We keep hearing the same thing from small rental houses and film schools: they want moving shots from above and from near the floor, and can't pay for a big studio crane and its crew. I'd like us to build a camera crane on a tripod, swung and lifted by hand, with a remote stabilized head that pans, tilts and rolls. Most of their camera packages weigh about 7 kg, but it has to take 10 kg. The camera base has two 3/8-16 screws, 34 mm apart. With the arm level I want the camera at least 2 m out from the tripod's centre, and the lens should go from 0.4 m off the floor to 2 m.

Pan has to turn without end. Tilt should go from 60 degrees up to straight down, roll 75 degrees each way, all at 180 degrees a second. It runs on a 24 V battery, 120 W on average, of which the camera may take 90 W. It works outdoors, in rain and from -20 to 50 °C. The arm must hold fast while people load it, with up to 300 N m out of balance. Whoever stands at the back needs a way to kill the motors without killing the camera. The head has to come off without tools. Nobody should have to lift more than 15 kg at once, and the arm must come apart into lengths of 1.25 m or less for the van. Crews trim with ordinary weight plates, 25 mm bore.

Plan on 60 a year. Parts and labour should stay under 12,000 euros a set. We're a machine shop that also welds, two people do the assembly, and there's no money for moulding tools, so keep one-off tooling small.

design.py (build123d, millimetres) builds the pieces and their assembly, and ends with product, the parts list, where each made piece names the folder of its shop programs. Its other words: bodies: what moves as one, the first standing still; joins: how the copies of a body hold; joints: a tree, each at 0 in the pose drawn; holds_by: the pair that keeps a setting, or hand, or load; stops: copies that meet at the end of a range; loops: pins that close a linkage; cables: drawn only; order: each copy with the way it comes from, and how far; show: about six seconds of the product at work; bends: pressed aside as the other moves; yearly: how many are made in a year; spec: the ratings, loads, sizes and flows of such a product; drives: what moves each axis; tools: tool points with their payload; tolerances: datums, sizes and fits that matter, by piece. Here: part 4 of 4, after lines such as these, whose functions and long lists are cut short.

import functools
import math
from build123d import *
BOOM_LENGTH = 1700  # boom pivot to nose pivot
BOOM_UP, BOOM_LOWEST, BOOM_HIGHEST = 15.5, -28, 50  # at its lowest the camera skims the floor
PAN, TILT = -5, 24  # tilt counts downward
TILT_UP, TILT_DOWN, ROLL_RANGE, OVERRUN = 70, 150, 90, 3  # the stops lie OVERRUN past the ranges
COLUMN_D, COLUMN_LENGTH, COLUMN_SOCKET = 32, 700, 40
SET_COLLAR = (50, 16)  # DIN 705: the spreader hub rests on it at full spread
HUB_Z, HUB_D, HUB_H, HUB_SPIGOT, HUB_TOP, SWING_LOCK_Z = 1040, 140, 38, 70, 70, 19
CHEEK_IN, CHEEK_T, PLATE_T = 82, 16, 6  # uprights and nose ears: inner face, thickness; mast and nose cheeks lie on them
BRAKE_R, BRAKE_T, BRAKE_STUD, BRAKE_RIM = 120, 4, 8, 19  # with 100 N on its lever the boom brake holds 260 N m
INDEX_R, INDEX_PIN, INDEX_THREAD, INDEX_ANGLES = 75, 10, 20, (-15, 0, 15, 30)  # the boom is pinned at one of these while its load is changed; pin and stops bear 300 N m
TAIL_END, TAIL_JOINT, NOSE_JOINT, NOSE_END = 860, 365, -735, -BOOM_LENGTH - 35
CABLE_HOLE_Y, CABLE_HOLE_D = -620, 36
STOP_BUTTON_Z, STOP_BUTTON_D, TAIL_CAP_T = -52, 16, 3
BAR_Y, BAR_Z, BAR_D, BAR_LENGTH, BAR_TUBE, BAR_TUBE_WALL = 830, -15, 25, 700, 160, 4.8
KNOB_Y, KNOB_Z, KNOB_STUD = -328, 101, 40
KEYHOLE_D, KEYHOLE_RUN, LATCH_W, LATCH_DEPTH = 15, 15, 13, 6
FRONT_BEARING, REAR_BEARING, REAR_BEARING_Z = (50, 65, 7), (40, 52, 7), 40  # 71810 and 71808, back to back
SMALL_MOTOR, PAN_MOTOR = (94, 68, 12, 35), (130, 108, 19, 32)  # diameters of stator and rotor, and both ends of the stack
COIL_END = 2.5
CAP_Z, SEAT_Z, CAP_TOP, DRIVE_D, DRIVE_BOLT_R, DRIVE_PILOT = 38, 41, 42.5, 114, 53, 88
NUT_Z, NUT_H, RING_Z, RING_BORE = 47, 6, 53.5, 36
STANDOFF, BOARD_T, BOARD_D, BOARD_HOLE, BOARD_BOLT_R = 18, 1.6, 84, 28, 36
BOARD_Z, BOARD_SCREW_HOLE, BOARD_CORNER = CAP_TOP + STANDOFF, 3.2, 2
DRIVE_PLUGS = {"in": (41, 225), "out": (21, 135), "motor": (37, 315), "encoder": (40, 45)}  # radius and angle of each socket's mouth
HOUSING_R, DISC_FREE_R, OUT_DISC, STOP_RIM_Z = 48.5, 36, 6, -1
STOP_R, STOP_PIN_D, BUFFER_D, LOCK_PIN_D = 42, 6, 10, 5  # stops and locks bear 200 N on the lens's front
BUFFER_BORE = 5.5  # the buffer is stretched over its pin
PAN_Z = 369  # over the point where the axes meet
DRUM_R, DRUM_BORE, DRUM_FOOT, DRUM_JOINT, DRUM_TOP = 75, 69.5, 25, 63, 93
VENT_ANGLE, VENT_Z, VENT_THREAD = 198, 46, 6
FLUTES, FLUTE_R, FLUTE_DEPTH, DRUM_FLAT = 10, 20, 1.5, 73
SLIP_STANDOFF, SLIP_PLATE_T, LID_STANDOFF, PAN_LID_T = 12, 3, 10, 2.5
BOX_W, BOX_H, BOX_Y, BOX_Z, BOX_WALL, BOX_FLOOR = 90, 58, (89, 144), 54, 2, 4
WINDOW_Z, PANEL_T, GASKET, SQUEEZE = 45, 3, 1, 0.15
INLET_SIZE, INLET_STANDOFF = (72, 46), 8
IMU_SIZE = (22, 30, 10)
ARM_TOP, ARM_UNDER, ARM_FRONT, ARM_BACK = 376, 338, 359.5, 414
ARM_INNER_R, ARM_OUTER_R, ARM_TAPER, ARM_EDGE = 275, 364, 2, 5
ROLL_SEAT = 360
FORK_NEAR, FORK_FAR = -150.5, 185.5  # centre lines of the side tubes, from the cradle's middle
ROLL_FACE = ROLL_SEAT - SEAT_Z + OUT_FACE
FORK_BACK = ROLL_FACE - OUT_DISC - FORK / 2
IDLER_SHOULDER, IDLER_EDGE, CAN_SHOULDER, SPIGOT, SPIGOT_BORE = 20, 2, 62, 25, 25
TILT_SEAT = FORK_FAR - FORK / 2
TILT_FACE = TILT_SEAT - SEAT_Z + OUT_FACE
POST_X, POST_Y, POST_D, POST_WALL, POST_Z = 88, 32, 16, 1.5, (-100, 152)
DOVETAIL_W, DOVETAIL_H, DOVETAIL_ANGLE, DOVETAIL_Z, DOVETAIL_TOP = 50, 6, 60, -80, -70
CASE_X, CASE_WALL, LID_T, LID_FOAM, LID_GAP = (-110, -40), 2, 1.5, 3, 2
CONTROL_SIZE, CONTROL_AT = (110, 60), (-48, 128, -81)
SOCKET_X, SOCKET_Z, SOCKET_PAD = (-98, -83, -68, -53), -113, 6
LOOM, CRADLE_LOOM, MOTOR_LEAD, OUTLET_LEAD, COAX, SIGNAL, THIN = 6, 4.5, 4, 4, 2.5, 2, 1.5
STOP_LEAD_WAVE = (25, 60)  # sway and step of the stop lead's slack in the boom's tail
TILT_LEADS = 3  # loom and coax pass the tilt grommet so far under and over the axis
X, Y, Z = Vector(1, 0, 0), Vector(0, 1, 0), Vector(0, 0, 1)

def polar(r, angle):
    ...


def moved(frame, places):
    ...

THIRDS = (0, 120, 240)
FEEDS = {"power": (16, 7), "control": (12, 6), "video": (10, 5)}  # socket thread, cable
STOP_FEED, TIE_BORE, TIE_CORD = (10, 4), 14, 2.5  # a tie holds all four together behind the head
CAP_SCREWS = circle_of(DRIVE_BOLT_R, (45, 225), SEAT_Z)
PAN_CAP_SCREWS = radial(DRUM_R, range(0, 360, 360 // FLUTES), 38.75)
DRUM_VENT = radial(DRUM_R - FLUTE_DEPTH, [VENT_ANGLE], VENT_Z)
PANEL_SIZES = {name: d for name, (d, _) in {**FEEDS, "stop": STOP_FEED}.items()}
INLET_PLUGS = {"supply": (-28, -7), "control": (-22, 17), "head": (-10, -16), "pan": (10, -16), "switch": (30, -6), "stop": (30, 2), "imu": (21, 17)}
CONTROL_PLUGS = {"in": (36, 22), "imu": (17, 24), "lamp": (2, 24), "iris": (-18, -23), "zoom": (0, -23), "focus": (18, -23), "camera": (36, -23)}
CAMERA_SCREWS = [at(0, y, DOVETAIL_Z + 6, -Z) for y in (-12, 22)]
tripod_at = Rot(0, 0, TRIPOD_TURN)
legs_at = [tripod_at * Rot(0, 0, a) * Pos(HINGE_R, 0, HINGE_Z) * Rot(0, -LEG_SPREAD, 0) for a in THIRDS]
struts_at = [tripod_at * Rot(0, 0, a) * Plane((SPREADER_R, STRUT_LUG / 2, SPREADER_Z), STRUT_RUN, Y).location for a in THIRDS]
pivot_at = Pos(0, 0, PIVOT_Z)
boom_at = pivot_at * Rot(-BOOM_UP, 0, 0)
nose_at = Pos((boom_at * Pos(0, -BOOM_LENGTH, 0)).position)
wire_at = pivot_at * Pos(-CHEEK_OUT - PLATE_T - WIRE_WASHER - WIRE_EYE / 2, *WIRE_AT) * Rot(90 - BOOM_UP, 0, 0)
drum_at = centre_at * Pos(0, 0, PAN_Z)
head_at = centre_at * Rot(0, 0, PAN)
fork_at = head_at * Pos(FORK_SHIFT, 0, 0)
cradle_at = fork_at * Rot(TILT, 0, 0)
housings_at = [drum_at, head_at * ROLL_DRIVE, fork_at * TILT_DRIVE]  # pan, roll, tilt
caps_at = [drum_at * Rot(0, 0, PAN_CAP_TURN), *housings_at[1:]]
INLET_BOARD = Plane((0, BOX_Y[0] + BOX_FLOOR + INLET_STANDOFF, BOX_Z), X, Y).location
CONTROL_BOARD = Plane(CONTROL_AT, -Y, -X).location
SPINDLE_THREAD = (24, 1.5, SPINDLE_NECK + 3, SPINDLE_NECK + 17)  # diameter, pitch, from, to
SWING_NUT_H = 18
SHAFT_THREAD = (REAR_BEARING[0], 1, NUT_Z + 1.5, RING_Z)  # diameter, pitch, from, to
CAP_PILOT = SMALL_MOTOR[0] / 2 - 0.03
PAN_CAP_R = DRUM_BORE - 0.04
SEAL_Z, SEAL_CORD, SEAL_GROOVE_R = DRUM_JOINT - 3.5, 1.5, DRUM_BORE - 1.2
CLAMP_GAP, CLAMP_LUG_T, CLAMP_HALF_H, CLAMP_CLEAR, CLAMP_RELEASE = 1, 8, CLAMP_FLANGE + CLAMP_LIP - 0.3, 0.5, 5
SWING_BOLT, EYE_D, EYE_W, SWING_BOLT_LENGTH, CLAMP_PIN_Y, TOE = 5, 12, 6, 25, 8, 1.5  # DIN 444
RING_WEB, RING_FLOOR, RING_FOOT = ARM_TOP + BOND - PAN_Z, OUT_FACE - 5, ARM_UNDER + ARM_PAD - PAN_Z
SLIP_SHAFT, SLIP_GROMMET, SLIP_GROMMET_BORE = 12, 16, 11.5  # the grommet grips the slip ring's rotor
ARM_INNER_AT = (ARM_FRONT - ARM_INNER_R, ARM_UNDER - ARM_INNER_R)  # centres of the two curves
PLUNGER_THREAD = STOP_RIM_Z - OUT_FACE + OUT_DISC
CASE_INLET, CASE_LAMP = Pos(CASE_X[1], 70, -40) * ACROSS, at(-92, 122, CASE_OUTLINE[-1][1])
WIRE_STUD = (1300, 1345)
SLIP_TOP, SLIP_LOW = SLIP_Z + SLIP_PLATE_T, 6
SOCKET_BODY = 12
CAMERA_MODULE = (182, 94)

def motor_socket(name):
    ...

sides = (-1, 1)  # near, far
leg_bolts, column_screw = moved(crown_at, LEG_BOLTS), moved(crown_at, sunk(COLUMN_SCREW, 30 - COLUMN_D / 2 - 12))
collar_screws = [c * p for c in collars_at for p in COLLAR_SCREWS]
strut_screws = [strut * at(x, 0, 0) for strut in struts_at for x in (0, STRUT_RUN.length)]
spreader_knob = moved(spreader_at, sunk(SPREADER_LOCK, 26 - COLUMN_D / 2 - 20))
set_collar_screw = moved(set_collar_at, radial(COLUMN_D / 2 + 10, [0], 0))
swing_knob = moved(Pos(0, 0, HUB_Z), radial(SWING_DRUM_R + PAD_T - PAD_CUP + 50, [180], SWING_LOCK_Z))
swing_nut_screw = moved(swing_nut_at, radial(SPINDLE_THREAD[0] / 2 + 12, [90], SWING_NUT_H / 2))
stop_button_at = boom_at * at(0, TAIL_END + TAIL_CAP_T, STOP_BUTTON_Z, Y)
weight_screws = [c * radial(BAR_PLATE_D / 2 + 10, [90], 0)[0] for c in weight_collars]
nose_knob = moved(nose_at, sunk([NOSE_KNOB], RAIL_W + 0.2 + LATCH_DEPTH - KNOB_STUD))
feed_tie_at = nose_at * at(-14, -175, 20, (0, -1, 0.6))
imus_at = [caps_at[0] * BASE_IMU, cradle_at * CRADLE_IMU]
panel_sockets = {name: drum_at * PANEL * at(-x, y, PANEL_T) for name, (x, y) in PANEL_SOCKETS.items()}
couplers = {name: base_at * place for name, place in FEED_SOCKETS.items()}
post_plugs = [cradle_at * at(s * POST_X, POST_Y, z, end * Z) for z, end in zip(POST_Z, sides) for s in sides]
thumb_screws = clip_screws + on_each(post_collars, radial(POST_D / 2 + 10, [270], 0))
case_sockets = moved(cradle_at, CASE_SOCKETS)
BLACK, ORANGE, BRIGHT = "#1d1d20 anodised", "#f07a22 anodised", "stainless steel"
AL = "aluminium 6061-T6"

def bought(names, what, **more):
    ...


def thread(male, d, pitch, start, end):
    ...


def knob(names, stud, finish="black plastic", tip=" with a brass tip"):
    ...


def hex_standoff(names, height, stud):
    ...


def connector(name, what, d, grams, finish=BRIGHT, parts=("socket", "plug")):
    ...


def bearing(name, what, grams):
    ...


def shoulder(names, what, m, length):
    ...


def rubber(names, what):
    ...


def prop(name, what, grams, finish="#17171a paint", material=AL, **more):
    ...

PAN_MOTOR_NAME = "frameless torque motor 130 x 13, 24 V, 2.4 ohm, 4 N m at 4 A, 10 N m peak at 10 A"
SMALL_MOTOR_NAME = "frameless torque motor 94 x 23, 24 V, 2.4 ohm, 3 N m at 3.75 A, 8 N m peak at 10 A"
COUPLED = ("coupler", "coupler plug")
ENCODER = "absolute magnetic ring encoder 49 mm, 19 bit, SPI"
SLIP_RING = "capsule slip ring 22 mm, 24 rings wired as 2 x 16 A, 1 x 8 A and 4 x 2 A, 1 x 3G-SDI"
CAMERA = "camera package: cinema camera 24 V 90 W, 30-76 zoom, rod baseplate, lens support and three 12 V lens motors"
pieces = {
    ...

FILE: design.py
    **bought("Buffer nut", "ISO7040 M10"), **bought("Hinge nut", "ISO4035 M5"), **bought("Clamp pin", "ISO2338 5x16"), **bought("Drum key", "ISO2338 3x6"),
    **bought("Case insert", "INSERT M3x4"), **bought("Mount insert", "INSERT M4x8"), **bought("Status lamp", "LED 5", finish="#19d060 plastic"), **bought("Switch nut", "ISO4035 M6x0.75"),
    **bought("Motor stop switch", "sealed toggle switch 28 V 5 A, M6 bush", finish=BRIGHT, material="brass C360", grams=6, threads=[thread(True, 6, 0.75, -PANEL_T, 5)]),
    **bought("Emergency stop button", "sealed emergency stop button M16, twist to release, normally closed, 28 V 3 A", finish="#d01818 plastic", material="PBT-GF30", grams=25, threads=[thread(True, STOP_BUTTON_D, 1, 0, -10)]),
    **bought("Drum vent", "pressure-equalising vent plug M6 with seal", finish="#c8283c plastic", material="PA6", threads=[thread(True, VENT_THREAD, 1, 0, -4.5)]),
    **bought("Drum O-ring", f"ORING {2 * SEAL_GROOVE_R:g}x{SEAL_CORD}"),
    **bearing("Swing", "sealed deep-groove ball bearing 6305-2RS, 25x62x17", 230), **bearing("Pivot", "sealed deep-groove ball bearing 6202-2RS, 15x35x11", 45),
    **bearing("Idler", "sealed self-aligning ball bearing 2200, 10x30x14", 48),
    **bearing("Front", "sealed angular-contact ball bearing 71810, 25 degrees, 50x65x7", 52), **bearing("Rear", "sealed angular-contact ball bearing 71808, 25 degrees, 40x52x7", 32),
    **knob("Spreader knob", 20), **knob("Swing brake knob", 50), **knob("Nose knob", KNOB_STUD, "aluminium"),
    **bought("Spreader stop collar", "set collar DIN 705 A 32", finish="blackened steel", material="free-cutting steel 11SMnPb30",
             threads=[{**thread(False, 8, 1.25, 0, 0), "from": [COLUMN_D / 2, 0, 0], "to": [SET_COLLAR[0] / 2, 0, 0]}]),
    **bought("Boom brake lever", "adjustable clamping lever 80 mm, M8x50", finish="black paint", material="stainless steel 303", grams=120, threads=[thread(True, BRAKE_STUD, 1.25, 0, -50)]),
    **bought("Boom lock plunger", "indexing plunger M20x1.5, hardened 10 mm pin, 10 mm stroke, with rest position", finish="black plastic", material="stainless steel 303", grams=110,
             threads=[thread(True, INDEX_THREAD, 1.5, 0, -CHEEK_T)]),
    **bought("Boom buffer", "polyurethane buffer ring 19.4x48x14, 90 Shore A", finish="black rubber", material="TPU"), **bought("Buffer sleeve", "spacer 10.5x20x15", finish=BRIGHT, material="stainless steel 303"),
    **bought("Brake washer", "friction washer 16x36x2", finish="black plastic", material="phenolic laminate"),
    **shoulder("Wire pin", "10 x 6", 8, 18), **shoulder("Strut screw", "8 x 6", 6, 11), **shoulder("Brake shoe screw", "ISO 7379 10 x 30", 8, 13),
    **bought("Stop bush", "headed drill bush DIN 172 A 8.5 x 25, hardened", finish=BRIGHT, material="stainless steel 420"),
    **bought("Stop pin", "hardened dowel ISO 8734 6 x 16", finish=BRIGHT, material="stainless steel 420"),
    **bought("Levelling wire", "stainless wire rope 5 mm, 1 x 19, with swaged eye and M8 terminal, breaks at 20 kN", finish=BRIGHT, material="stainless steel 316", grams=260, threads=[thread(True, 8, 1.25, *WIRE_STUD)]),
    **bought("Turnbuckle", "closed turnbuckle M8 with eye end and lock nuts", finish=BRIGHT, material="stainless steel 316", grams=220, threads=[thread(False, 8, 1.25, WIRE_STUD[0] + 10, WIRE_STUD[1] + 5)]),
    **rubber("Rubber foot", "ball ferrule for 35 mm tube"), **rubber("Column plug", "ribbed plug for 32 x 2 tube"), **rubber("Post plug", "ribbed plug for 16 x 1.5 tube"), **rubber("Stop buffer", f"rubber buffer sleeve {BUFFER_BORE}x{BUFFER_D}x6"),
    **rubber("Boom grommet", "grommet 36 x 2.5"), **rubber("Slip ring grommet", f"grommet 16 x 2, bore {SLIP_GROMMET_BORE}"), **rubber("Roll grommet", "grommet 22 x 5"), **rubber("Window grommet", "split sleeve grommet 18 x 15 x 25"),
    **rubber("Tilt grommet", "split grommet 22 x 3 for two leads"), **rubber("Case grommet", "split grommet 16 x 2 for two leads"), **rubber("Service cap", "blanking grommet 90 x 1"),
    **bought("Clamp lever", "adjustable clamping lever 40 mm, tapped M5", finish="#c8283c paint", material="zinc", grams=20, threads=[thread(False, SWING_BOLT, 0.8, 0, 12)]),
    **bought("Eye bolt", "eye bolt DIN 444 B M5x25", finish=BRIGHT, material="stainless steel 304", threads=[{**thread(True, SWING_BOLT, 0.8, 0, 0), "from": [0, SWING_BOLT_LENGTH - 17, 0], "to": [0, SWING_BOLT_LENGTH, 0]}]),
    **bought("Safety catch", "short indexing plunger M8, 5 mm pin, sprung, without rest position", finish=ORANGE, material="stainless steel 303", grams=10, threads=[thread(True, 8, 1.25, 0, -5.5)]),
    **bought("Dovetail lock, Weight thumb screw", "knurled thumb screw M6x10", finish=ORANGE, material="stainless steel 303", grams=14, threads=[thread(True, 6, 1, 0, -10)]),
    **bought("Clip screw", "knurled thumb screw M4x10", finish=ORANGE, material=AL, threads=[thread(True, 4, 0.7, 0, -10)]),
    **bought("Camera screw", "camera screw 3/8-16 UNC x 15", finish=BRIGHT, material="stainless steel 304", threads=[thread(True, 9.525, 1.5875, 0, -15)]),
    **bought("Lock plunger", "indexing plunger M8, 5 mm pin, 5 mm stroke, with rest position", finish=ORANGE, material="stainless steel 303", grams=12, threads=[thread(True, 8, 1.25, 0, -PLUNGER_THREAD)]),
    **hex_standoff("Board standoff", STANDOFF, 4), **hex_standoff("Slip ring standoff", SLIP_STANDOFF, 6), **hex_standoff("Lid standoff", LID_STANDOFF, 6), **hex_standoff("Inlet standoff", INLET_STANDOFF, 4),
    **bought("Pan stator", PAN_MOTOR_NAME, finish="copper", material="electrical steel M270-35A", grams=360), **bought("Pan rotor", PAN_MOTOR_NAME, finish=BRIGHT, material="mild steel S235", grams=230),
    **bought("Stator", SMALL_MOTOR_NAME, finish="copper", material="electrical steel M270-35A", grams=470), **bought("Rotor", SMALL_MOTOR_NAME, finish=BRIGHT, material="mild steel S235", grams=180),
    **bought("Encoder ring", ENCODER, finish=BRIGHT, material="stainless steel 430", grams=14), **bought("Encoder reader", ENCODER, finish="black plastic", material="PBT-GF30", grams=5),
    **bought("Slip ring body", SLIP_RING, finish="black plastic", material="PBT-GF30", grams=45), **bought("Slip ring rotor", SLIP_RING, finish="brass", material="PBT-GF30", grams=25),
    **bought("Inertial unit", "inertial sensor unit, 3 gyros and 3 accelerometers, CAN, 24 V 0.5 W", finish=ORANGE, material=AL, grams=12),
    **connector("Power", "push-pull connector M16, 3 poles, 15 A", FEEDS["power"][0], 20), **connector("Control", "push-pull connector M12, 4 poles, CAN", FEEDS["control"][0], 10, "#3a4fd0 plastic"),
    **connector("Video", "coaxial connector M10, 75 ohm", FEEDS["video"][0], 7), **connector("Stop", "push-pull connector M10, 2 poles", STOP_FEED[0], 6),
    **connector("Accessory", "push-pull connector M10, 4 poles, 7 A", 10, 6), **connector("Camera", "push-pull connector M10, 4 poles, 7 A, with another keying", 10, 6),
    **connector("Power", "push-pull panel coupler M16 with plug, 3 poles, 15 A", FEEDS["power"][0], 25, parts=COUPLED), **connector("Control", "push-pull panel coupler M12 with plug, 4 poles, CAN", FEEDS["control"][0], 12, parts=COUPLED),
    **connector("Video", "coaxial panel coupler M10 with plug, 75 ohm", FEEDS["video"][0], 9, parts=COUPLED),
    **bought("Camera baseplate", CAMERA, grams=380, finish=BLACK, material=AL, threads=[{**thread(False, 9.525, 1.5875, 0, 0), "from": [0, p.position.Y, DOVETAIL_TOP], "to": [0, p.position.Y, DOVETAIL_TOP + 14]} for p in CAMERA_SCREWS]),
    **prop("Camera body", CAMERA, 3400, "#2c2c2e paint"), **prop("Camera top plate", CAMERA, 150, "aluminium"), **prop("Zoom lens", CAMERA, 1850), **prop("Front glass", CAMERA, 70, "#0b1210 plastic", "glass"),
    **prop("Camera rod", CAMERA, 35, "#4a4a4c paint"), **prop("Lens support", CAMERA, 50), **prop("Iris motor, Zoom motor, Focus motor", CAMERA, 230),
}


for name, male, (d, pitch, *span) in (("Swing spindle", True, SPINDLE_THREAD), ("Swing nut", False, (*SPINDLE_THREAD[:2], 0, SWING_NUT_H)),
                                      ("Drive shaft", True, SHAFT_THREAD), ("Preload nut", False, (*SHAFT_THREAD[:2], 0, NUT_H))):
    pieces[name]["threads"] = [thread(male, d, pitch, *span)]


def n(name, first=1, last=None):
    """Names of the copies first to last."""
    return [f"{name}-{k}" for k in range(first, (last or first) + 1)]


def one(names):
    return [name + "-1" for name in names.split(", ")]


def share(name, k, count):
    """The k-th set of count copies, from 0."""
    return n(name, k * count + 1, (k + 1) * count)


def fixed_half(k):
    own = one("Pan housing, Pan stator, Pan cap") + n("Pan cap screw", 1, FLUTES) if k == 0 else [
        f"{name}-{k}" for name in ("Drive housing", "Stator", "Drive cap", "Stop pin", "Stop buffer")] + share("Drive cap screw", k - 1, 2) + share("Drive screw", k - 1, 6) + share("Board screw", k - 1, 4)
    return own + [f"{name}-{k + 1}" for name in ("Front bearing outer ring", "Rear bearing outer ring", "Encoder reader", "Drive board")] + share("Reader screw", k, 2) + share("Board standoff", k, 4)


def turning_half(k):
    return [f"Rotor-{k}" if k else "Pan rotor-1"] + [f"{name}-{k + 1}" for name in ("Drive shaft", "Front bearing inner ring", "Rear bearing inner ring", "Preload nut", "Encoder ring", "Flange dowel")]


COUPLER_PAIRS = [[f"{name.capitalize()} {part}-1" for part in COUPLED] for name in FEEDS]
PANEL_PAIRS = [one(f"{name.capitalize()} socket, {name.capitalize()} plug") for name in PANEL_SIZES]
CASE_PAIRS = [one("Camera socket, Camera plug")] + [n("Accessory socket", k) + n("Accessory plug", k) for k in (1, 2, 3)]
CAMERA_PIECES = one("Camera baseplate, Camera body, Camera top plate, Zoom lens, Front glass, Iris motor, Zoom motor, Focus motor, Lens support") + n("Camera rod", 1, 2)
bodies = {
    "tripod": one("Crown"),
    "fulcrum": one("Swing hub, Swing brake pad, Swing brake knob, Fulcrum base, Upright, Brake upright, Mast, Socket plate, Brake shoe, Brake shoe screw, Stop bush, Boom brake lever, Boom lock plunger, "
                   "Wire pin, Wire pin washer, Wire pin nut") + n("Brake washer", 1, 2) + n("Swing bearing outer ring", 1, 2) + n("Base screw", 1, 4)
    + n("Upright screw", 1, 4) + n("Mast screw with thread lock", 1, 3) + n("Socket plate screw", 1, 2) + n("Pivot bearing outer ring", 1, 2) + sum(COUPLER_PAIRS, []),
    "boom": one("Tail section, Tail cap, Emergency stop button, Middle section, Nose section, Boom grommet, Brake plate, Brake boss, Buffer nut, Weight tube, Weight bar") + n("Joint flange", 1, 4) + n("Flange bolt", 1, 6)
    + n("Flange nut", 1, 6) + n("Pivot tube", 1, 2) + n("Buffer sleeve", 1, 2) + n("Boom buffer", 1, 2) + n("Buffer screw with thread lock", 1, 2)
    + n("Axle", 1, 2) + n("Pivot bearing inner ring", 1, 4) + n("Axle washer", 1, 4) + n("Axle screw with thread lock", 1, 4) + n("Brake plate screw", 1, 6) + n("Counterweight", 1, 4) + n("Weight collar", 1, 2) + n("Weight thumb screw", 1, 2),
    "wire": one("Levelling wire, Turnbuckle"),
    "nose": one("Near ear, Far ear, Nose beam, Tie rod, Platform, Mount plate, Nose knob, Mount adapter, Clamp half, Clamp gate, Clamp lever, Hinge nut, Drum key, Drum vent, Pan lid, Drum O-ring, "
                "Slip ring plate, Slip ring body, Inertial unit, Connector box, "
                "Window grommet, Inlet board, Panel gasket, Connector panel, Motor stop switch, Switch nut") + n("Wire pin", 2) + n("Wire pin washer", 2) + n("Wire pin nut", 2) + n("Pivot bearing outer ring", 3, 4) + n("Nose cheek", 1, 2) + n("Cheek screw with thread lock", 1, 8)
    + n("Tie screw", 1, 2) + n("Platform screw", 1, 4) + n("Mount screw", 1, 4) + n("Adapter screw", 1, 6) + n("Eye bolt", 1, 2) + n("Clamp pin", 1, 2) + n("Lid standoff", 1, 4) + n("Pan lid screw", 1, 4) + n("Slip ring standoff", 1, 4) + n("Slip ring screw", 1, 3)
    + n("Inertial unit screw", 1, 2) + n("Box screw", 1, 4) + n("Inlet standoff", 1, 4) + n("Inlet board screw", 1, 4) + n("Panel screw", 1, 4) + sum(PANEL_PAIRS, []) + fixed_half(0),
    "arm": one("Curved arm, Arm back, Service cap, Pan ring, Slip ring rotor, Slip ring grommet") + n("Arm screw", 1, 4) + turning_half(0) + fixed_half(1),
    "fork": one("Roll hub, Roll grommet, Lock plunger, Fork beam, Near fork tube, Far fork tube, Idler end, Idler bearing outer ring, Tilt can, Cover gasket, Tilt cover") + n("Mitre plate", 1, 2) + n("Output screw", 1, 4) + n("Cover screw", 1, 6)
    + turning_half(1) + fixed_half(2),
    "cradle": one("Motor clamp, Tilt grommet, Idler clamp, Idler pin, Idler screw, Idler bearing inner ring, Cradle bar, Dovetail shoe, Dovetail lock, Safety catch, Dovetail plate, Controller case, Controller board, Lid gasket, Case lid, "
                  "Case grommet, Status lamp, Socket strip") + n("Lock plunger", 2) + n("Output screw", 5, 8) + n("Post clamp screw", 1, 2) + n("Motor clamp screw", 1, 2) + n("Cradle post", 1, 2) + n("Post collar", 1, 3)
    + n("Bar clamp screw", 1, 2) + n("Shoe washer", 1, 2) + n("Post plug", 1, 4) + n("Shoe screw", 1, 2) + n("Camera screw", 1, 2) + n("Cable clip", 1, 2) + n("Clip screw", 1, 5) + n("Case insert", 1, 10) + n("Mount insert", 1, 2) + n("Case screw", 1, 2)
    + n("Controller screw", 1, 4) + n("Lid screw", 1, 6) + sum(CASE_PAIRS, []) + n("Inertial unit", 2) + n("Inertial unit screw", 3, 4)
    + CAMERA_PIECES + turning_half(2),
}

HOUSINGS, CAPS, STATORS = ["Pan housing-1", *n("Drive housing", 1, 2)], ["Pan cap-1", *n("Drive cap", 1, 2)], ["Pan stator-1", *n("Stator", 1, 2)]
BEARING_CARRIERS = one("Upright, Brake upright, Near ear, Far ear")
joins = [
    *[[f"{a}-{k}", f"{b}-{k}", how] for k in (1, 2, 3) for a, b, how in (("Leg end", "Upper leg", "glue"), ("Leg collar", "Upper leg", "clamp"), ("Leg collar", "Lower leg", "clamp"), ("Rubber foot", "Lower leg", "press"))],
    *[[outer, "Swing hub-1", "press"] for outer in n("Swing bearing outer ring", 1, 2)],
    *[[outer, carrier, "press"] for outer, carrier in zip(n("Pivot bearing outer ring", 1, 4), BEARING_CARRIERS)],
    ["Brake washer-1", "Brake shoe-1", "glue"], ["Brake washer-2", "Brake upright-1", "glue"], *[[f"Boom buffer-{k}", f"Buffer sleeve-{k}", "press"] for k in (1, 2)],
    # TIG fillets, ground flush on fork and arm
    *[[a, b + " section-1", "weld"] for a, b in zip(n("Joint flange", 1, 4) + one("Weight tube, Tail cap, Brake boss") + n("Pivot tube", 1, 2), ("Tail", "Middle", "Middle", "Nose", "Tail", "Tail", "Middle", "Middle", "Nose"))],
    *[[a, f"Mitre plate-{k}", "weld"] for k, side in enumerate(("Near", "Far"), 1) for a in one(f"Fork beam, {side} fork tube")], ["Roll hub-1", "Fork beam-1", "weld"], ["Arm back-1", "Curved arm-1", "weld"],
    # The fork's two ends are bonded in after welding, both on one mandrel, in a jig that locates on the finished roll hub
    ["Idler end-1", "Near fork tube-1", "glue"], ["Tilt can-1", "Far fork tube-1", "glue"], ["Idler bearing outer ring-1", "Idler end-1", "press"], ["Pan ring-1", "Arm back-1", "glue"],
    # Stators, rotors and encoder rings are bonded, the inner rings slide on and take retaining compound, and the drives' flanges are bedded in sealant
    *[join for k in range(3) for join in (
        [STATORS[k], HOUSINGS[k], "glue"], [f"Front bearing outer ring-{k + 1}", HOUSINGS[k], "press"], [f"Rear bearing outer ring-{k + 1}", CAPS[k], "press"],
        *([a, f"Drive shaft-{k + 1}", how] for a, how in ((turning_half(k)[0], "glue"), (f"Front bearing inner ring-{k + 1}", "glue"), (f"Rear bearing inner ring-{k + 1}", "glue"),
                                                            (f"Preload nut-{k + 1}", "glue"), (f"Encoder ring-{k + 1}", "glue"), (f"Flange dowel-{k + 1}", "press"))))],
    # The stop pins are pressed in with retaining compound
    *[join for k in (1, 2) for join in ([f"Stop pin-{k}", f"Drive housing-{k}", "press"], [f"Stop buffer-{k}", f"Stop pin-{k}", "press"], [f"Clamp pin-{k}", "Clamp gate-1", "press"],
                                        ["Cradle bar-1", f"Cradle post-{k}", "clamp"])],
    # The V-ring doesn't hold by grip: it shuts both flanges in, and its eye bolts keep it closed
    ["Drum key-1", "Pan housing-1", "press"],
    ["Slip ring rotor-1", "Slip ring grommet-1", "press"], ["Slip ring grommet-1", "Pan ring-1", "press"], ["Idler clamp-1", "Cradle post-1", "clamp"], ["Motor clamp-1", "Cradle post-2", "clamp"],
    *[[a, "Controller case-1", "press"] for a in n("Case insert", 1, 10) + n("Mount insert", 1, 2)], ["Status lamp-1", "Controller case-1", "glue"],
    ["Column plug-1", "Centre column-1", "press"], ["Window grommet-1", "Connector box-1", "press"], *[[a, b, "press"] for a, b in zip(n("Post plug", 1, 4), 2 * n("Cradle post", 1, 2))],
]


def fit(r, z, size):
    return {"at": [0, -r, z], "size": size}


def seat(bearing, z, ring):
    """A drive bearing's seat on the shaft (ring 0) or in its housing (1); the sizes as drawn hold the fit."""
    return fit(bearing[ring] / 2 - 0.01, z + bearing[2] / 2, ("h6", "H6")[ring])


# The caps' registers keep each drive's two bearings in line
tolerances = {name: {"general": "ISO 2768-mK", "features": features} for name, *features in (
    ("Pan housing", fit(DRUM_BORE, CAP_Z, "H7"), seat(FRONT_BEARING, 0, 1), fit(DRUM_R, DRUM_JOINT - 2, "h9")), ("Mount adapter", fit(DRUM_R, DRUM_JOINT + 2, "h9")),
    ("Pan cap", fit(PAN_CAP_R, CAP_Z, "h7"), seat(REAR_BEARING, REAR_BEARING_Z, 1)), ("Drive housing", fit(SMALL_MOTOR[0] / 2, CAP_Z - 1.5, "H7"), seat(FRONT_BEARING, 0, 1)),
    ("Drive cap", fit(CAP_PILOT, CAP_Z - 1, "h7"), seat(REAR_BEARING, REAR_BEARING_Z, 1)), ("Drive shaft", seat(FRONT_BEARING, 0, 0), seat(REAR_BEARING, REAR_BEARING_Z, 0)))}


def spot(frame, x=0, y=0, z=0):
    return [round(v, 3) for v in (frame * Pos(x, y, z)).position]


def axis(frame, way=Z):
    return [round(v, 6) for v in (frame * Pos(way)).position - frame.position]


def put(names, frame=Location(), way=Z, travel=60):
    return {"put": names, "from": axis(frame, way), "travel": travel}


def drive(name, places, first=1, travel=60):
    """Steps that put copies in along their own axes; those that lie parallel go in together."""
    ways = {}
    for k, place in enumerate(places, first):
        ways.setdefault(tuple(round(v, 3) + 0.0 for v in axis(place)), []).append((f"{name}-{k}", place))
    return [put([copy for copy, _ in group], group[0][1], travel=travel) for group in ways.values()]


def group(name, *steps):
    return {"group": name, "steps": list(steps)}


def rings(name, k):
    return [f"{name} bearing outer ring-{k}", f"{name} bearing inner ring-{k}"]


def drive_unit(k):
    """Builds a direct drive up to its board."""
    f, i = housings_at[k], k + 1
    cap_screws = drive("Drive cap screw", moved(f, CAP_SCREWS), 2 * k - 1) if k else drive("Pan cap screw", moved(f, PAN_CAP_SCREWS), travel=20)
    stop = [put(n("Stop pin", k), f, -Z), put(n("Stop buffer", k), f, -Z)] if k else []
    return [{"put": [HOUSINGS[k]]}, put([STATORS[k]], f), put(rings("Front", i), f, -Z), *stop, put(n("Drive shaft", i), f, -Z, 80), put(n("Flange dowel", i), f, -Z), put(turning_half(k)[:1], f),
            put([CAPS[k]], f), *cap_screws, put(rings("Rear", i), f), put(n("Preload nut", i), f), put(n("Encoder ring", i), f), put(n("Encoder reader", i), f), put(share("Reader screw", k, 2), f),
            put(share("Board standoff", k, 4), f), put(n("Drive board", i), f)]


def axle_steps(k):
    return [put(n("Axle", k + 1), way=X, travel=220), *[put(n(name, 2 * k + j), way=s * X) for name in ("Axle washer", "Axle screw with thread lock") for j, s in ((1, -1), (2, 1))]]


def plates(first):
    return [put(n("Counterweight", k), way=s * X, travel=290) for k, s in enumerate(sides, first)]


# The boom is pinned while it is loaded. Plates and load go on in turn, and come off so too: the tripod then stands at every step
order = [
    {"put": ["Crown-1"]}, put(one("Centre column"), way=-Z), *drive("Column set screw", column_screw), put(one("Spreader hub"), way=-Z), put(one("Spreader stop collar"), way=-Z),
    *drive("Stop collar set screw", set_collar_screw), put(one("Column plug"), way=-Z),
    *[step for k, leg in enumerate(legs_at, 1) for step in (
        group(f"leg {k}", {"put": n("Upper leg", k)}, put(n("Leg end", k), leg), put(n("Leg collar", k), leg, -Z), put(n("Lower leg", k), leg, -Z, 400), put(n("Rubber foot", k), leg, -Z),
              *drive("Collar screw", collar_screws[2 * k - 2:2 * k], 2 * k - 1)),
        put([f"@leg {k}"], tripod_at * Rot(0, 0, THIRDS[k - 1]), X, 80), *drive("Leg bolt", [leg_bolts[k - 1]], k), put(n("Spreader strut", k), struts_at[k - 1], travel=20),
        *drive("Strut screw", strut_screws[2 * k - 2:2 * k], 2 * k - 1, 25))],
    *drive("Spreader knob", spreader_knob), put(one("Swing spindle")), put(n("Spindle screw", 1, 6)),
    group("swing hub", {"put": one("Swing hub")}, put(rings("Swing", 1), way=-Z), put(one("Swing spacer")), put(rings("Swing", 2)), put(one("Swing brake pad"), way=-Z), *drive("Swing brake knob", swing_knob)),
    put(["@swing hub"], travel=110), put(one("Swing nut")), *drive("Swing nut set screw", swing_nut_screw),
    group("base", {"put": one("Fulcrum base")}, put(one("Socket plate"), way=-Z), put(n("Socket plate screw", 1, 2), way=-Z)), put(["@base"], travel=80), put(n("Base screw", 1, 4)),
    *[group(f"bearing {k}", {"put": [carrier]}, put(rings("Pivot", k), way=s * X)) for k, (carrier, s) in enumerate(zip(BEARING_CARRIERS, (1, -1, 1, -1)), 1)],
    group("middle", {"put": one("Middle section")}, put(n("Pivot tube", 1) + one("Brake boss"), way=X, travel=180), put(n("Joint flange", 2), boom_at, Y), put(n("Joint flange", 3), boom_at, -Y),
          put(one("Boom grommet"), boom_at), put(one("Brake plate"), way=X), put(n("Brake plate screw", 1, 6), way=X),
          *[put(n(name, 1, 2), way=X) for name in ("Buffer sleeve", "Boom buffer", "Buffer screw with thread lock")], put(one("Buffer nut"), way=-X, travel=20)),
    group("tail", {"put": one("Tail section")}, put(one("Weight tube"), way=X, travel=180), put(n("Joint flange", 1), boom_at, -Y), put(one("Tail cap"), boom_at, Y), put(one("Emergency stop button"), boom_at, Y)),
    group("nose section", {"put": one("Nose section")}, put(n("Pivot tube", 2), way=X, travel=180), put(n("Joint flange", 4), boom_at, Y)),
    group("shoe", {"put": one("Brake shoe")}, put(n("Brake washer", 1), way=X)),
    put(["@bearing 2"], travel=60), put(n("Upright screw", 3, 4), way=X), put(n("Brake washer", 2), way=-X), put(["@shoe"], way=-X), put(one("Brake shoe screw"), way=-X),
    put(["@middle"], travel=280), {"put": ["@bearing 1"], "path": [[-10, 0, 0], [0, 0, 330]]}, put(n("Upright screw", 1, 2), way=-X), *axle_steps(0), *map(put, COUPLER_PAIRS),
    put(one("Stop bush"), way=X), put(one("Boom brake lever"), way=X), put(one("Boom lock plunger"), way=X),
    put(one("Mast"), way=-X), put(n("Mast screw with thread lock", 1, 3), way=-X),
    *[step for k, (name, way) in enumerate((("tail", Y), ("nose section", -Y))) for step in (
        put([f"@{name}"], boom_at, way), put(share("Flange bolt", k, 3), boom_at, -Y), put(share("Flange nut", k, 3), boom_at, Y))],
    put(one("Weight bar"), way=X, travel=450), put(["@bearing 3"], way=-X), put(["@bearing 4"], way=X), *axle_steps(1), plates(1)[0],
    put(n("Nose cheek", 1), way=-X), put(n("Cheek screw with thread lock", 1, 2), way=-X), put(one("Nose beam"), way=X), put(one("Tie rod"), way=X), put(n("Cheek screw with thread lock", 3, 4), way=-X), put(n("Tie screw", 1), way=-X),
    put(n("Nose cheek", 2), way=X), put(n("Cheek screw with thread lock", 5, 8), way=X), put(n("Tie screw", 2), way=X),
    group("wire", {"put": one("Levelling wire")}, put(one("Turnbuckle"), wire_at)), put(n("Wire pin washer", 1, 2), way=-X), put(["@wire"], way=-X), put(n("Wire pin", 1, 2), way=-X), put(n("Wire pin nut", 1, 2), way=X, travel=15),
    put(one("Platform")), put(n("Platform screw", 1, 4)), plates(1)[1],
    # The head is built on the bench
    group("lid", {"put": one("Pan lid")}, put(one("Drum O-ring"), way=-Z)),
    group("panel", {"put": one("Connector panel")}, put(one("Motor stop switch"), way=-Y), put(one("Switch nut"), way=Y), *[put(pair, way=Y) for pair in PANEL_PAIRS]),
    group("arm", {"put": one("Curved arm")}, put(one("Arm back"), head_at, (Y + Z).normalized()), put(one("Pan ring")), put(one("Slip ring grommet"))),
    group("roll drive", *drive_unit(1), put(share("Board screw", 0, 4), housings_at[1])), group("tilt drive", *drive_unit(2), put(share("Board screw", 1, 4), housings_at[2])),
    group("fork", {"put": one("Fork beam")}, put(n("Mitre plate", 1, 2), head_at, -Y), put(one("Near fork tube"), head_at, -Y), put(one("Far fork tube"), head_at, -Y), put(one("Roll hub"), head_at, Y), put(one("Idler end"), head_at, -Y),
          put(one("Tilt can"), head_at, -Y), put(rings("Idler", 1), head_at, X), put(n("Lock plunger", 1), head_at, -Y), put(one("Roll grommet"), head_at, Y)),
    group("idler", {"put": one("Idler clamp")}, put(one("Idler pin"), head_at, -X), put(one("Idler screw"), head_at, X)),
    group("bar", {"put": one("Cradle bar")}, put(one("Dovetail shoe"), cradle_at), put(n("Shoe washer", 1, 2), cradle_at, -Z), put(n("Shoe screw", 1, 2), cradle_at, -Z), put(n("Inertial unit", 2), cradle_at, -Z), put(n("Inertial unit screw", 3, 4), cradle_at, -Z)),
    group("controller", {"put": one("Controller case")}, put(n("Case insert", 1, 10), cradle_at, -X, 80), put(n("Mount insert", 1, 2), cradle_at, -Y), put(one("Case grommet"), cradle_at, X),
          put(one("Status lamp"), cradle_at, -Z, 15), put(one("Socket strip"), cradle_at, -X, 80), *[put(pair, cradle_at, -Y) for pair in CASE_PAIRS],
          put(one("Controller board"), cradle_at, -X, 80), put(n("Controller screw", 1, 4), cradle_at, -X, 80), put(one("Lid gasket"), cradle_at, -X), put(one("Case lid"), cradle_at, -X),
          put(n("Lid screw", 1, 6), cradle_at, -X)),
    group("mount", {"put": one("Mount plate")}, put(one("Mount adapter"), way=-Z), put(n("Adapter screw", 1, 6), way=-Z), put(n("Mount screw", 1, 4))),
    group("head", *drive_unit(0), put(one("Inertial unit")), put(n("Inertial unit screw", 1, 2)), put(n("Slip ring standoff", 1, 4)), put(one("Slip ring plate")), put(n("Lid standoff", 1, 4)),
          put(one("Slip ring body, Slip ring rotor"), travel=110), put(n("Slip ring screw", 1, 3)), put(one("Drum key")), *drive("Drum vent", DRUM_VENT),
          put(one("Clamp half"), way=Y, travel=90),
          put(one("Connector box"), way=Y), put(n("Box screw", 1, 4), way=Y), put(one("Window grommet"), way=Y), put(n("Inlet standoff", 1, 4), way=Y), put(one("Inlet board"), way=Y), put(n("Inlet board screw", 1, 4), way=Y),
          put(one("Panel gasket"), way=Y), put(["@panel"], way=Y), put(n("Panel screw", 1, 4), way=Y), put(["@lid"]), put(n("Pan lid screw", 1, 4)),
          put(["@arm"], way=-Z), put(n("Arm screw", 1, 4), way=-Z), put(["@roll drive"], head_at, -Y), put(share("Drive screw", 0, 6), head_at, -Y), put(one("Service cap"), head_at, Y),
          put(["@fork"], head_at, -Y), put(n("Output screw", 1, 4), head_at, -Y), put(["@tilt drive"], head_at, -X), put(share("Drive screw", 1, 6), head_at, -X),
          put(one("Cover gasket"), head_at, X), put(one("Tilt cover"), head_at, X), put(n("Cover screw", 1, 6), head_at, X),
          put(one("Motor clamp"), head_at, -X), put(n("Output screw", 5, 8), head_at, -X), put(n("Lock plunger", 2), head_at, -X), put(one("Tilt grommet"), head_at, -X), put(["@idler"], head_at, X),
          put(n("Cradle post", 1, 2), cradle_at, -Z, 200), put(n("Post clamp screw", 1, 2), cradle_at, -X, 26), put(n("Motor clamp screw", 1, 2), cradle_at, X, 36),
          put(["@bar"], cradle_at, -Z), put(n("Bar clamp screw", 1, 2), cradle_at, -Y), *drive("Post plug", post_plugs, travel=15),
          put(["@controller"], cradle_at, -Z, 120), put(n("Case screw", 1, 2), cradle_at, -Y), *[put(n("Post collar", k), cradle_at, travel=130) for k in (1, 2, 3)], put(n("Cable clip", 1, 2), cradle_at),
          *drive("Clip screw", thumb_screws, travel=20),
          {**put(["@mount"]), "aside": {"Clamp half-1": [0, CLAMP_RELEASE, 0]}}, put(n("Eye bolt", 2), way=-Y), put(one("Hinge nut"), way=Y),
          put(one("Clamp gate"), way=-Y, travel=90), put(n("Eye bolt", 1), way=-X, travel=30), put(n("Clamp pin", 1, 2), way=-Z, travel=20), put(one("Clamp lever"), way=Y)),
    {"put": ["@head"], "path": [[0, KEYHOLE_RUN, 0], [0, 0, -60]]}, *drive("Nose knob", nose_knob),
    *plates(3), *[put(n("Weight collar", k), way=s * X, travel=290) for k, s in enumerate(sides, 1)], *drive("Weight thumb screw", weight_screws),
    group("camera", {"put": CAMERA_PIECES}, put(one("Dovetail plate"), cradle_at, -Z), put(n("Camera screw", 1, 2), cradle_at, -Z)),
    put(["@camera"], cradle_at, -Y, 220), put(one("Dovetail lock, Safety catch"), cradle_at, -Z),
]

# Supply rails
#   24 V battery, 5 A mean and 15 A peak: power coupler under the fulcrum, 7 mm feed (2.5 mm2) in the boom, inlet board (15 A fuse, surge and reverse-polarity guard). The battery's own fuse guards the feed.
#   24 V motor rail, 15 A: switched on the inlet board by two MOSFETs. It feeds the three drive boards. A motor takes 1.6 A from it at its rated torque and 10 A at its peak; the controller keeps the head's sum under 15 A.
#   24 V logic rail, 7 A fuse: ahead of the stop. It feeds the drive boards' 3.3 V, both inertial units and the controller board, which passes it to the camera (90 W, 5 A fuse, with RS-485 for run and stop).
#   12 V lens rail, 5 A: converter on the controller board, fused to the three accessory sockets, which also carry the lens motors' RS-485.
# Wires and plugs
#   6 mm looms on Micro-Fit 2x4 (10.5 A a contact): two cores of 0.75 mm2 for the motor rail, one for the logic rail, three for ground, and the CAN pair. The slip ring takes 16 A on motor rail and ground.
#   The 4.5 mm loom to the cradle has no motor rail, and the 4 mm motor leads have three cores of 0.75 mm2. The coax has an in-line connector on each side of the slip ring.
#   Plugs pass every opening: the split grommets are closed round the leads afterwards. The tilt grommet keeps rain out of the hollow shaft; its leads are greased with silicone, turn in their holes, and twist along their run across the cradle.
# Drivers and inputs
#   Pan motor (4 A, 10 A peak) and encoder: pan drive board, on a loom of its own from the inlet board. The three drive boards are alike, so its second loom socket stays spare.
#   Roll and tilt motors (3.75 A, 10 A peak) and encoders: their own drive boards, on one loom through the slip ring and the hollow shafts.
#   Emergency stop button on the boom's tail, on a 4 mm lead of its own, and motor stop switch on the head: in series on the inlet board. Either, or a pulled plug, cuts the motor rail.
#   Base inertial unit: inlet board. Cradle inertial unit and status lamp: controller board.
#   The operator's desk talks CAN through the control coupler; video runs from the camera through the slip ring to the video coupler and the monitor. There are no brakes or fans.
WHITE, DARK = "#dcdcd8 plastic", "black rubber"


def run(body, frame, *points):
    """Points of a cable, each a place and a heading in the frame."""
    return [[body, spot(frame, *place), axis(frame, Vector(way).normalized())] for place, way in points]


def cable(d, finish, *runs):
    return {"d": d, "finish": finish, "through": [point for part in runs for point in part]}


TIED = {name: polar((TIE_BORE - d) / 2, angle) for (name, (_, d)), angle in zip({**FEEDS, "stop": STOP_FEED}.items(), (180, 0, 82, 275))}


def to_the_head(name, x, z):
    """Out of the boom's nose, through the tie and into the head's panel."""
    return run("boom", boom_at, ((x, NOSE_END + 10, z), -Y)) + run("nose", feed_tie_at, ((*TIED[name], 0), Z)) + run("nose", panel_sockets[name], ((0, 0, 3 * PANEL_SIZES[name]), -Z))


def feed(k, name, finish):
    """From the fulcrum, in a slack loop over the boom, and along its inside."""
    thread_d, d = FEEDS[name]
    step, (x, y) = 8 * k - 8, polar(8, 180 - 120 * k)
    return cable(d, finish, run("fulcrum", couplers[name], ((0, 0, 3 * thread_d), Z)), run("fulcrum", pivot_at, ((150 + 2 * step, -110 + step, -165), (0.2, -1, 0.6)), ((150 + step, -165 + step, -60), (-0.3, 0, 1))),
                 run("boom", boom_at, ((95 + step, -160, 60 + step), (-0.5, -0.2, 1)), ((-20 + step, -290, 138 + step), (-0.1, -1, 0)), ((x, CABLE_HOLE_Y + 60 + y, 98 + y), (0, -1, -0.3)), ((x, CABLE_HOLE_Y + y, 40), -Z),
                     ((step, CABLE_HOLE_Y - 80, -42), -Y)), to_the_head(name, step, -42))


def stop_lead():
    """From the button, in slack waves along the tail that pay out as the boom is lowered, and on to the head."""
    sway, step = STOP_LEAD_WAVE
    waves = [((side * sway, BAR_Y - k * step, STOP_BUTTON_Z), -Y) for k, side in enumerate((0, 1, -1, 1, -1, 1, 0), 1)]
    return cable(STOP_FEED[1], DARK, run("boom", stop_button_at, ((0, 0, -26), -Z)), run("boom", boom_at, *waves), to_the_head("stop", 0, STOP_BUTTON_Z))


def on_inlet(name, way, height=0):
    return run("nose", drum_at * INLET_BOARD, ((*INLET_PLUGS[name], BOARD_T + height), way))


def on_controller(name, way):
    return run("cradle", cradle_at * CONTROL_BOARD, ((*CONTROL_PLUGS[name], BOARD_T), way))


def into_drum(x):
    return run("nose", drum_at, ((x, BOX_Y[0] + 18, WINDOW_Z), -Y), ((x, DRUM_BORE + 1, WINDOW_Z), -Y))


def drive_plane(k, name):
    """Body and frame of drive k, turned so that x points to a plug."""
    return ("nose", "arm", "fork")[k], caps_at[k] * Rot(0, 0, DRIVE_PLUGS[name][1])


def on_drive(k, name, way):
    return run(*drive_plane(k, name), ((DRIVE_PLUGS[name][0], 0, BOARD_Z + BOARD_T + 2.5), way))


def to_slip_ring(x):
    return into_drum(x) + run("nose", drum_at, ((x, 54, 64), Z), ((x, 37, SLIP_TOP + 6), -Y), ((x, math.sqrt(11 ** 2 - x ** 2), SLIP_TOP + 6), -Y))


def down_the_arm(side):
    """From the slip ring's rotor along the arm's hollow, beside its spine."""
    r = ARM_INNER_R + 10
    bends = [((side * 11, ARM_INNER_AT[0] + polar(r, a)[0], ARM_INNER_AT[1] + polar(r, a)[1]), (0, *polar(1, a - 90))) for a in (90, 60, 45, 30)]
    return run("arm", head_at, ((side * 2, -1, PAN_Z + RING_FLOOR - 2), (0, 0.4, -1)), ((side * 4, 18, ARM_UNDER + 7), Y), *bends)


def along_the_fork(z):
    return run("fork", head_at, ((0, ROLL_FACE, z), -Y), ((23.5, FORK_BACK, z), X)) + run("fork", fork_at, ((FORK_FAR - 20, FORK_BACK, z), X), ((FORK_FAR, FORK_BACK - 20, z), -Y), ((FORK_FAR + 5, CAN_SHOULDER + 30, z), -Y))


def drive_leads(k):
    coil = [((PAN_MOTOR[1] / 2 + 1.5, 0, PAN_MOTOR[3] + COIL_END), (-1, 0, 0.6)), ((45, 0, CAP_TOP + 1), (-1, 0, 1.2))] if k == 0 else [((DRIVE_PLUGS["motor"][0], 0, SMALL_MOTOR[3] + COIL_END), Z)]
    return [cable(MOTOR_LEAD, DARK, run(*drive_plane(k, "motor"), *coil, ((DRIVE_PLUGS["motor"][0], 0, BOARD_Z), Z))),
            cable(THIN, WHITE, run(*drive_plane(k, "encoder"), ((40, 0, RING_Z - 2), X), ((47, 0, BOARD_Z - 2.5), Z)), on_drive(k, "encoder", -X))]


def accessory(k, name, *way):
    """From the controller to the k-th accessory socket, and on from its plug."""
    x, y = SOCKET_X[k], CONTROL_AT[1] - CONTROL_PLUGS[name][0]
    return [cable(OUTLET_LEAD - 1, DARK, on_controller(name, Z), run("cradle", cradle_at, ((min(x, -63), y - 15, SOCKET_Z + 5), -Y)), run("cradle", case_sockets[k], ((0, 0, -SOCKET_BODY), Z))),
            cable(OUTLET_LEAD, WHITE if k == 0 else DARK, run("cradle", case_sockets[k], ((0, 0, 30), Z)), run("cradle", cradle_at, *way))]


CLIP_EYE = POST_X - 22
cables = [
    *[feed(k, name, finish) for k, (name, finish) in enumerate(zip(FEEDS, (WHITE, DARK, "#6fa7a4 plastic")))],
    cable(TIE_CORD, DARK, run("nose", feed_tie_at, *[((*polar((TIE_BORE + TIE_CORD) / 2, 90 * k), TIE_CORD * (k / 4 - 1.5)), (*polar(1, 90 * k + 90), 0)) for k in range(13)])),  # three turns of tie cord
    stop_lead(),
    *[cable(d, DARK, run("nose", panel_sockets[name], ((0, 0, -depth), -Z)), on_inlet(plug_name, -Z))
      for name, plug_name, d, depth in (("power", "supply", LOOM, SOCKET_BODY), ("control", "control", SIGNAL, SOCKET_BODY), ("switch", "switch", SIGNAL, 18), ("stop", "stop", SIGNAL, SOCKET_BODY))],
    cable(LOOM, DARK, on_inlet("pan", Z), run("nose", drum_at, ((6, BOX_Y[0] + 36, WINDOW_Z + 11), (-0.4, 0, -1))), into_drum(1.6), on_drive(0, "in", -X)),
    cable(LOOM, DARK, on_inlet("head", Z), run("nose", drum_at, ((-8, BOX_Y[0] + 36, WINDOW_Z + 11), (0.2, 0, -1))), to_slip_ring(-5.8)),
    cable(COAX, WHITE, run("nose", panel_sockets["video"], ((0, 0, -SOCKET_BODY), -Z)), to_slip_ring(-2.2)),

    cable(SIGNAL, WHITE, on_inlet("imu", Z), run("nose", drum_at, ((13, BOX_Y[0] + 32, WINDOW_Z - 5), (-1.5, 0, 1))), into_drum(5.6), run("nose", drum_at, ((18, 59, WINDOW_Z + 1), (1, -0.3, 0))),
          run("nose", imus_at[0], ((-7, -8, 7), Y))),
    *[lead for k in range(3) for lead in drive_leads(k)],
    cable(LOOM, DARK, down_the_arm(-1), run("arm", head_at, ((-44, ROLL_SEAT + 21, 66), (-0.1, 0.1, -1))), on_drive(1, "in", -X)),
    cable(LOOM, DARK, on_drive(1, "out", -X), run("arm", head_at, ((-3, ROLL_SEAT + 6, -4), -Y)), along_the_fork(-3), on_drive(2, "in", -X)),
    cable(CRADLE_LOOM, DARK, on_drive(2, "out", -X), run("fork", fork_at, ((TILT_SEAT + 6, 0, -5), -X)),
          run("cradle", cradle_at, ((TILT_FACE - OUT_DISC, 0, -TILT_LEADS), -X), ((64, 22, -16), (0, 1, -0.4)), ((30, 68, -40), -X), ((CASE_X[1] - 4, 68, -40), -X), ((-66, 80, -50), (0, 1, -0.8))), on_controller("in", -Z)),
    cable(COAX, WHITE, down_the_arm(1), run("arm", head_at, ((4, ROLL_SEAT + 38, 22), -Z), ((2, ROLL_SEAT + 20, 3), -Y)), along_the_fork(3),
          run("fork", fork_at, ((FORK_FAR + 14, 18, 3), -Y), ((FORK_FAR - 2, 2, 3), -X)),
          run("cradle", cradle_at, ((TILT_FACE - OUT_DISC, 0, TILT_LEADS), -X), ((CLIP_EYE, 8, 45), Z), ((CLIP_EYE, POST_Y + 1, POST_Z[1] - 32), Z), ((20, 104, 150), (-0.6, 1, -0.2)), ((-30, 222, 92), -Z),
              ((-36, CAMERA_MODULE[0] + 16, 66), -Y))),
    cable(SIGNAL, WHITE, run("cradle", imus_at[1], ((IMU_SIZE[0] / 2, 0, 7), X)), run("cradle", cradle_at, ((46, 78, -74), (-0.4, 0.1, 1)), ((0, 73, -40), -X), ((CASE_X[1] - 4, 73, -40), -X), ((-72, 92, -46), (0, 1, -0.4))),
          on_controller("imu", -Z)),
    *[cable(1, finish, run("cradle", cradle_at * CASE_LAMP, ((x, 0, -CASE_WALL - 5), -Z)), on_controller("lamp", -Z)) for x, finish in ((-0.5, WHITE), (0.5, DARK))],
    *accessory(0, "camera", ((-72, -26, -70), (0.2, 0, 1)), ((-CLIP_EYE, -10, 30), (0, 0.3, 1)), ((-CLIP_EYE, POST_Y - 1, POST_Z[1] - 16), Z), ((-62, 70, 170), Y), ((-60, 168, 108), (0, 1, -1)),
               ((-50, 228, 52), -Z), ((-36, CAMERA_MODULE[0] + 16, 26), -Y)),
    *accessory(1, "iris", ((-100, -50, -100), (-0.3, -1, 0.8)), (motor_socket("iris"), Z)),
    *accessory(2, "zoom", ((-90, -80, -124), -Y), (motor_socket("zoom"), Z)),
    *accessory(3, "focus", ((-86, -140, -146), -Y), (motor_socket("focus"), Z)),
]

product = {
    "name": "Camera crane with a three-axis stabilized head",
    "yearly": 60,
    "pieces": pieces,
    "bodies": bodies,
    "joins": joins,
    # What is set and clamped before a shot has no joint: the legs fold and telescope, the cradle slides three ways for balance, and plungers lock boom, roll and tilt
    "joints": [
        {"name": "swing", "type": "hinge", "on": "tripod", "moves": "fulcrum", "at": [0, 0, HUB_Z], "axis": [0, 0, 1], "holds_by": ["Swing brake pad-1", "Crown-1"]},
        {"name": "boom", "type": "hinge", "on": "fulcrum", "moves": "boom", "at": spot(pivot_at), "axis": [-1, 0, 0], "range": [BOOM_LOWEST - BOOM_UP, BOOM_HIGHEST - BOOM_UP], "holds_by": ["Brake washer-1", "Brake plate-1"]},
        {"name": "level", "type": "hinge", "on": "boom", "moves": "nose", "at": spot(nose_at), "axis": [1, 0, 0]},
        {"name": "wire", "type": "hinge", "on": "fulcrum", "moves": "wire", "at": spot(wire_at), "axis": [-1, 0, 0]},
        {"name": "pan", "type": "hinge", "on": "nose", "moves": "arm", "at": spot(drum_at), "axis": [0, 0, 1]},
        {"name": "roll", "type": "hinge", "on": "arm", "moves": "fork", "at": spot(housings_at[1]), "axis": axis(head_at, Y), "range": [-ROLL_RANGE, ROLL_RANGE]},
        {"name": "tilt", "type": "hinge", "on": "fork", "moves": "cradle", "at": spot(housings_at[2]), "axis": axis(head_at, -X), "range": [TILT - TILT_DOWN, TILT + TILT_UP]},
    ],
    "loops": [{"between": ["wire", "nose"], "at": spot(wire_at, z=BOOM_LENGTH), "axis": [1, 0, 0]}],
    "stops": [{"joint": "boom", "at": end - BOOM_UP, "between": ["Brake plate-1", "Stop bush-1"]} for end in (BOOM_LOWEST, BOOM_HIGHEST)],
    "bends": [[buffer, "Brake upright-1"] for buffer in n("Boom buffer", 1, 2)],
    "drives": [{"joint": joint, "by": [STATORS[k], turning_half(k)[0]], "rated": rated, "peak": peak, "speed": 180, "brake": False} for k, (joint, rated, peak) in enumerate((("pan", 4, 10), ("roll", 3, 8), ("tilt", 3, 8)))],
    "tools": [{"on": "Camera body-1", "at": spot(cradle_at), "payload_kg": 10}],
    "tolerances": tolerances,
    "cables": cables,
    "order": order,
    "show": [
        {"move": {"boom": -30, "tilt": 30, "pan": 40, "swing": -20}, "seconds": 1.6},
        {"move": {"boom": 25, "tilt": -60, "pan": -70, "swing": 30}, "seconds": 2},
        {"move": {"roll": 50, "tilt": 24, "pan": -180}, "seconds": 1.2},
        {"move": {"roll": -50, "tilt": 60}, "seconds": 1},
        {"move": {"boom": 0, "tilt": 0, "roll": 0, "pan": 0, "swing": 0}, "seconds": 1.4},
    ],
    "spec": {"grams": 89700, "volts": 24, "watts": 120, "celsius": [-20, 50], "use": "outdoor",
             "loads": [{"on": "Dovetail plate-1", "newtons": 100, "way": [0, 0, -1]}, {"joint": "boom", "newton_metres": 300}]},
}
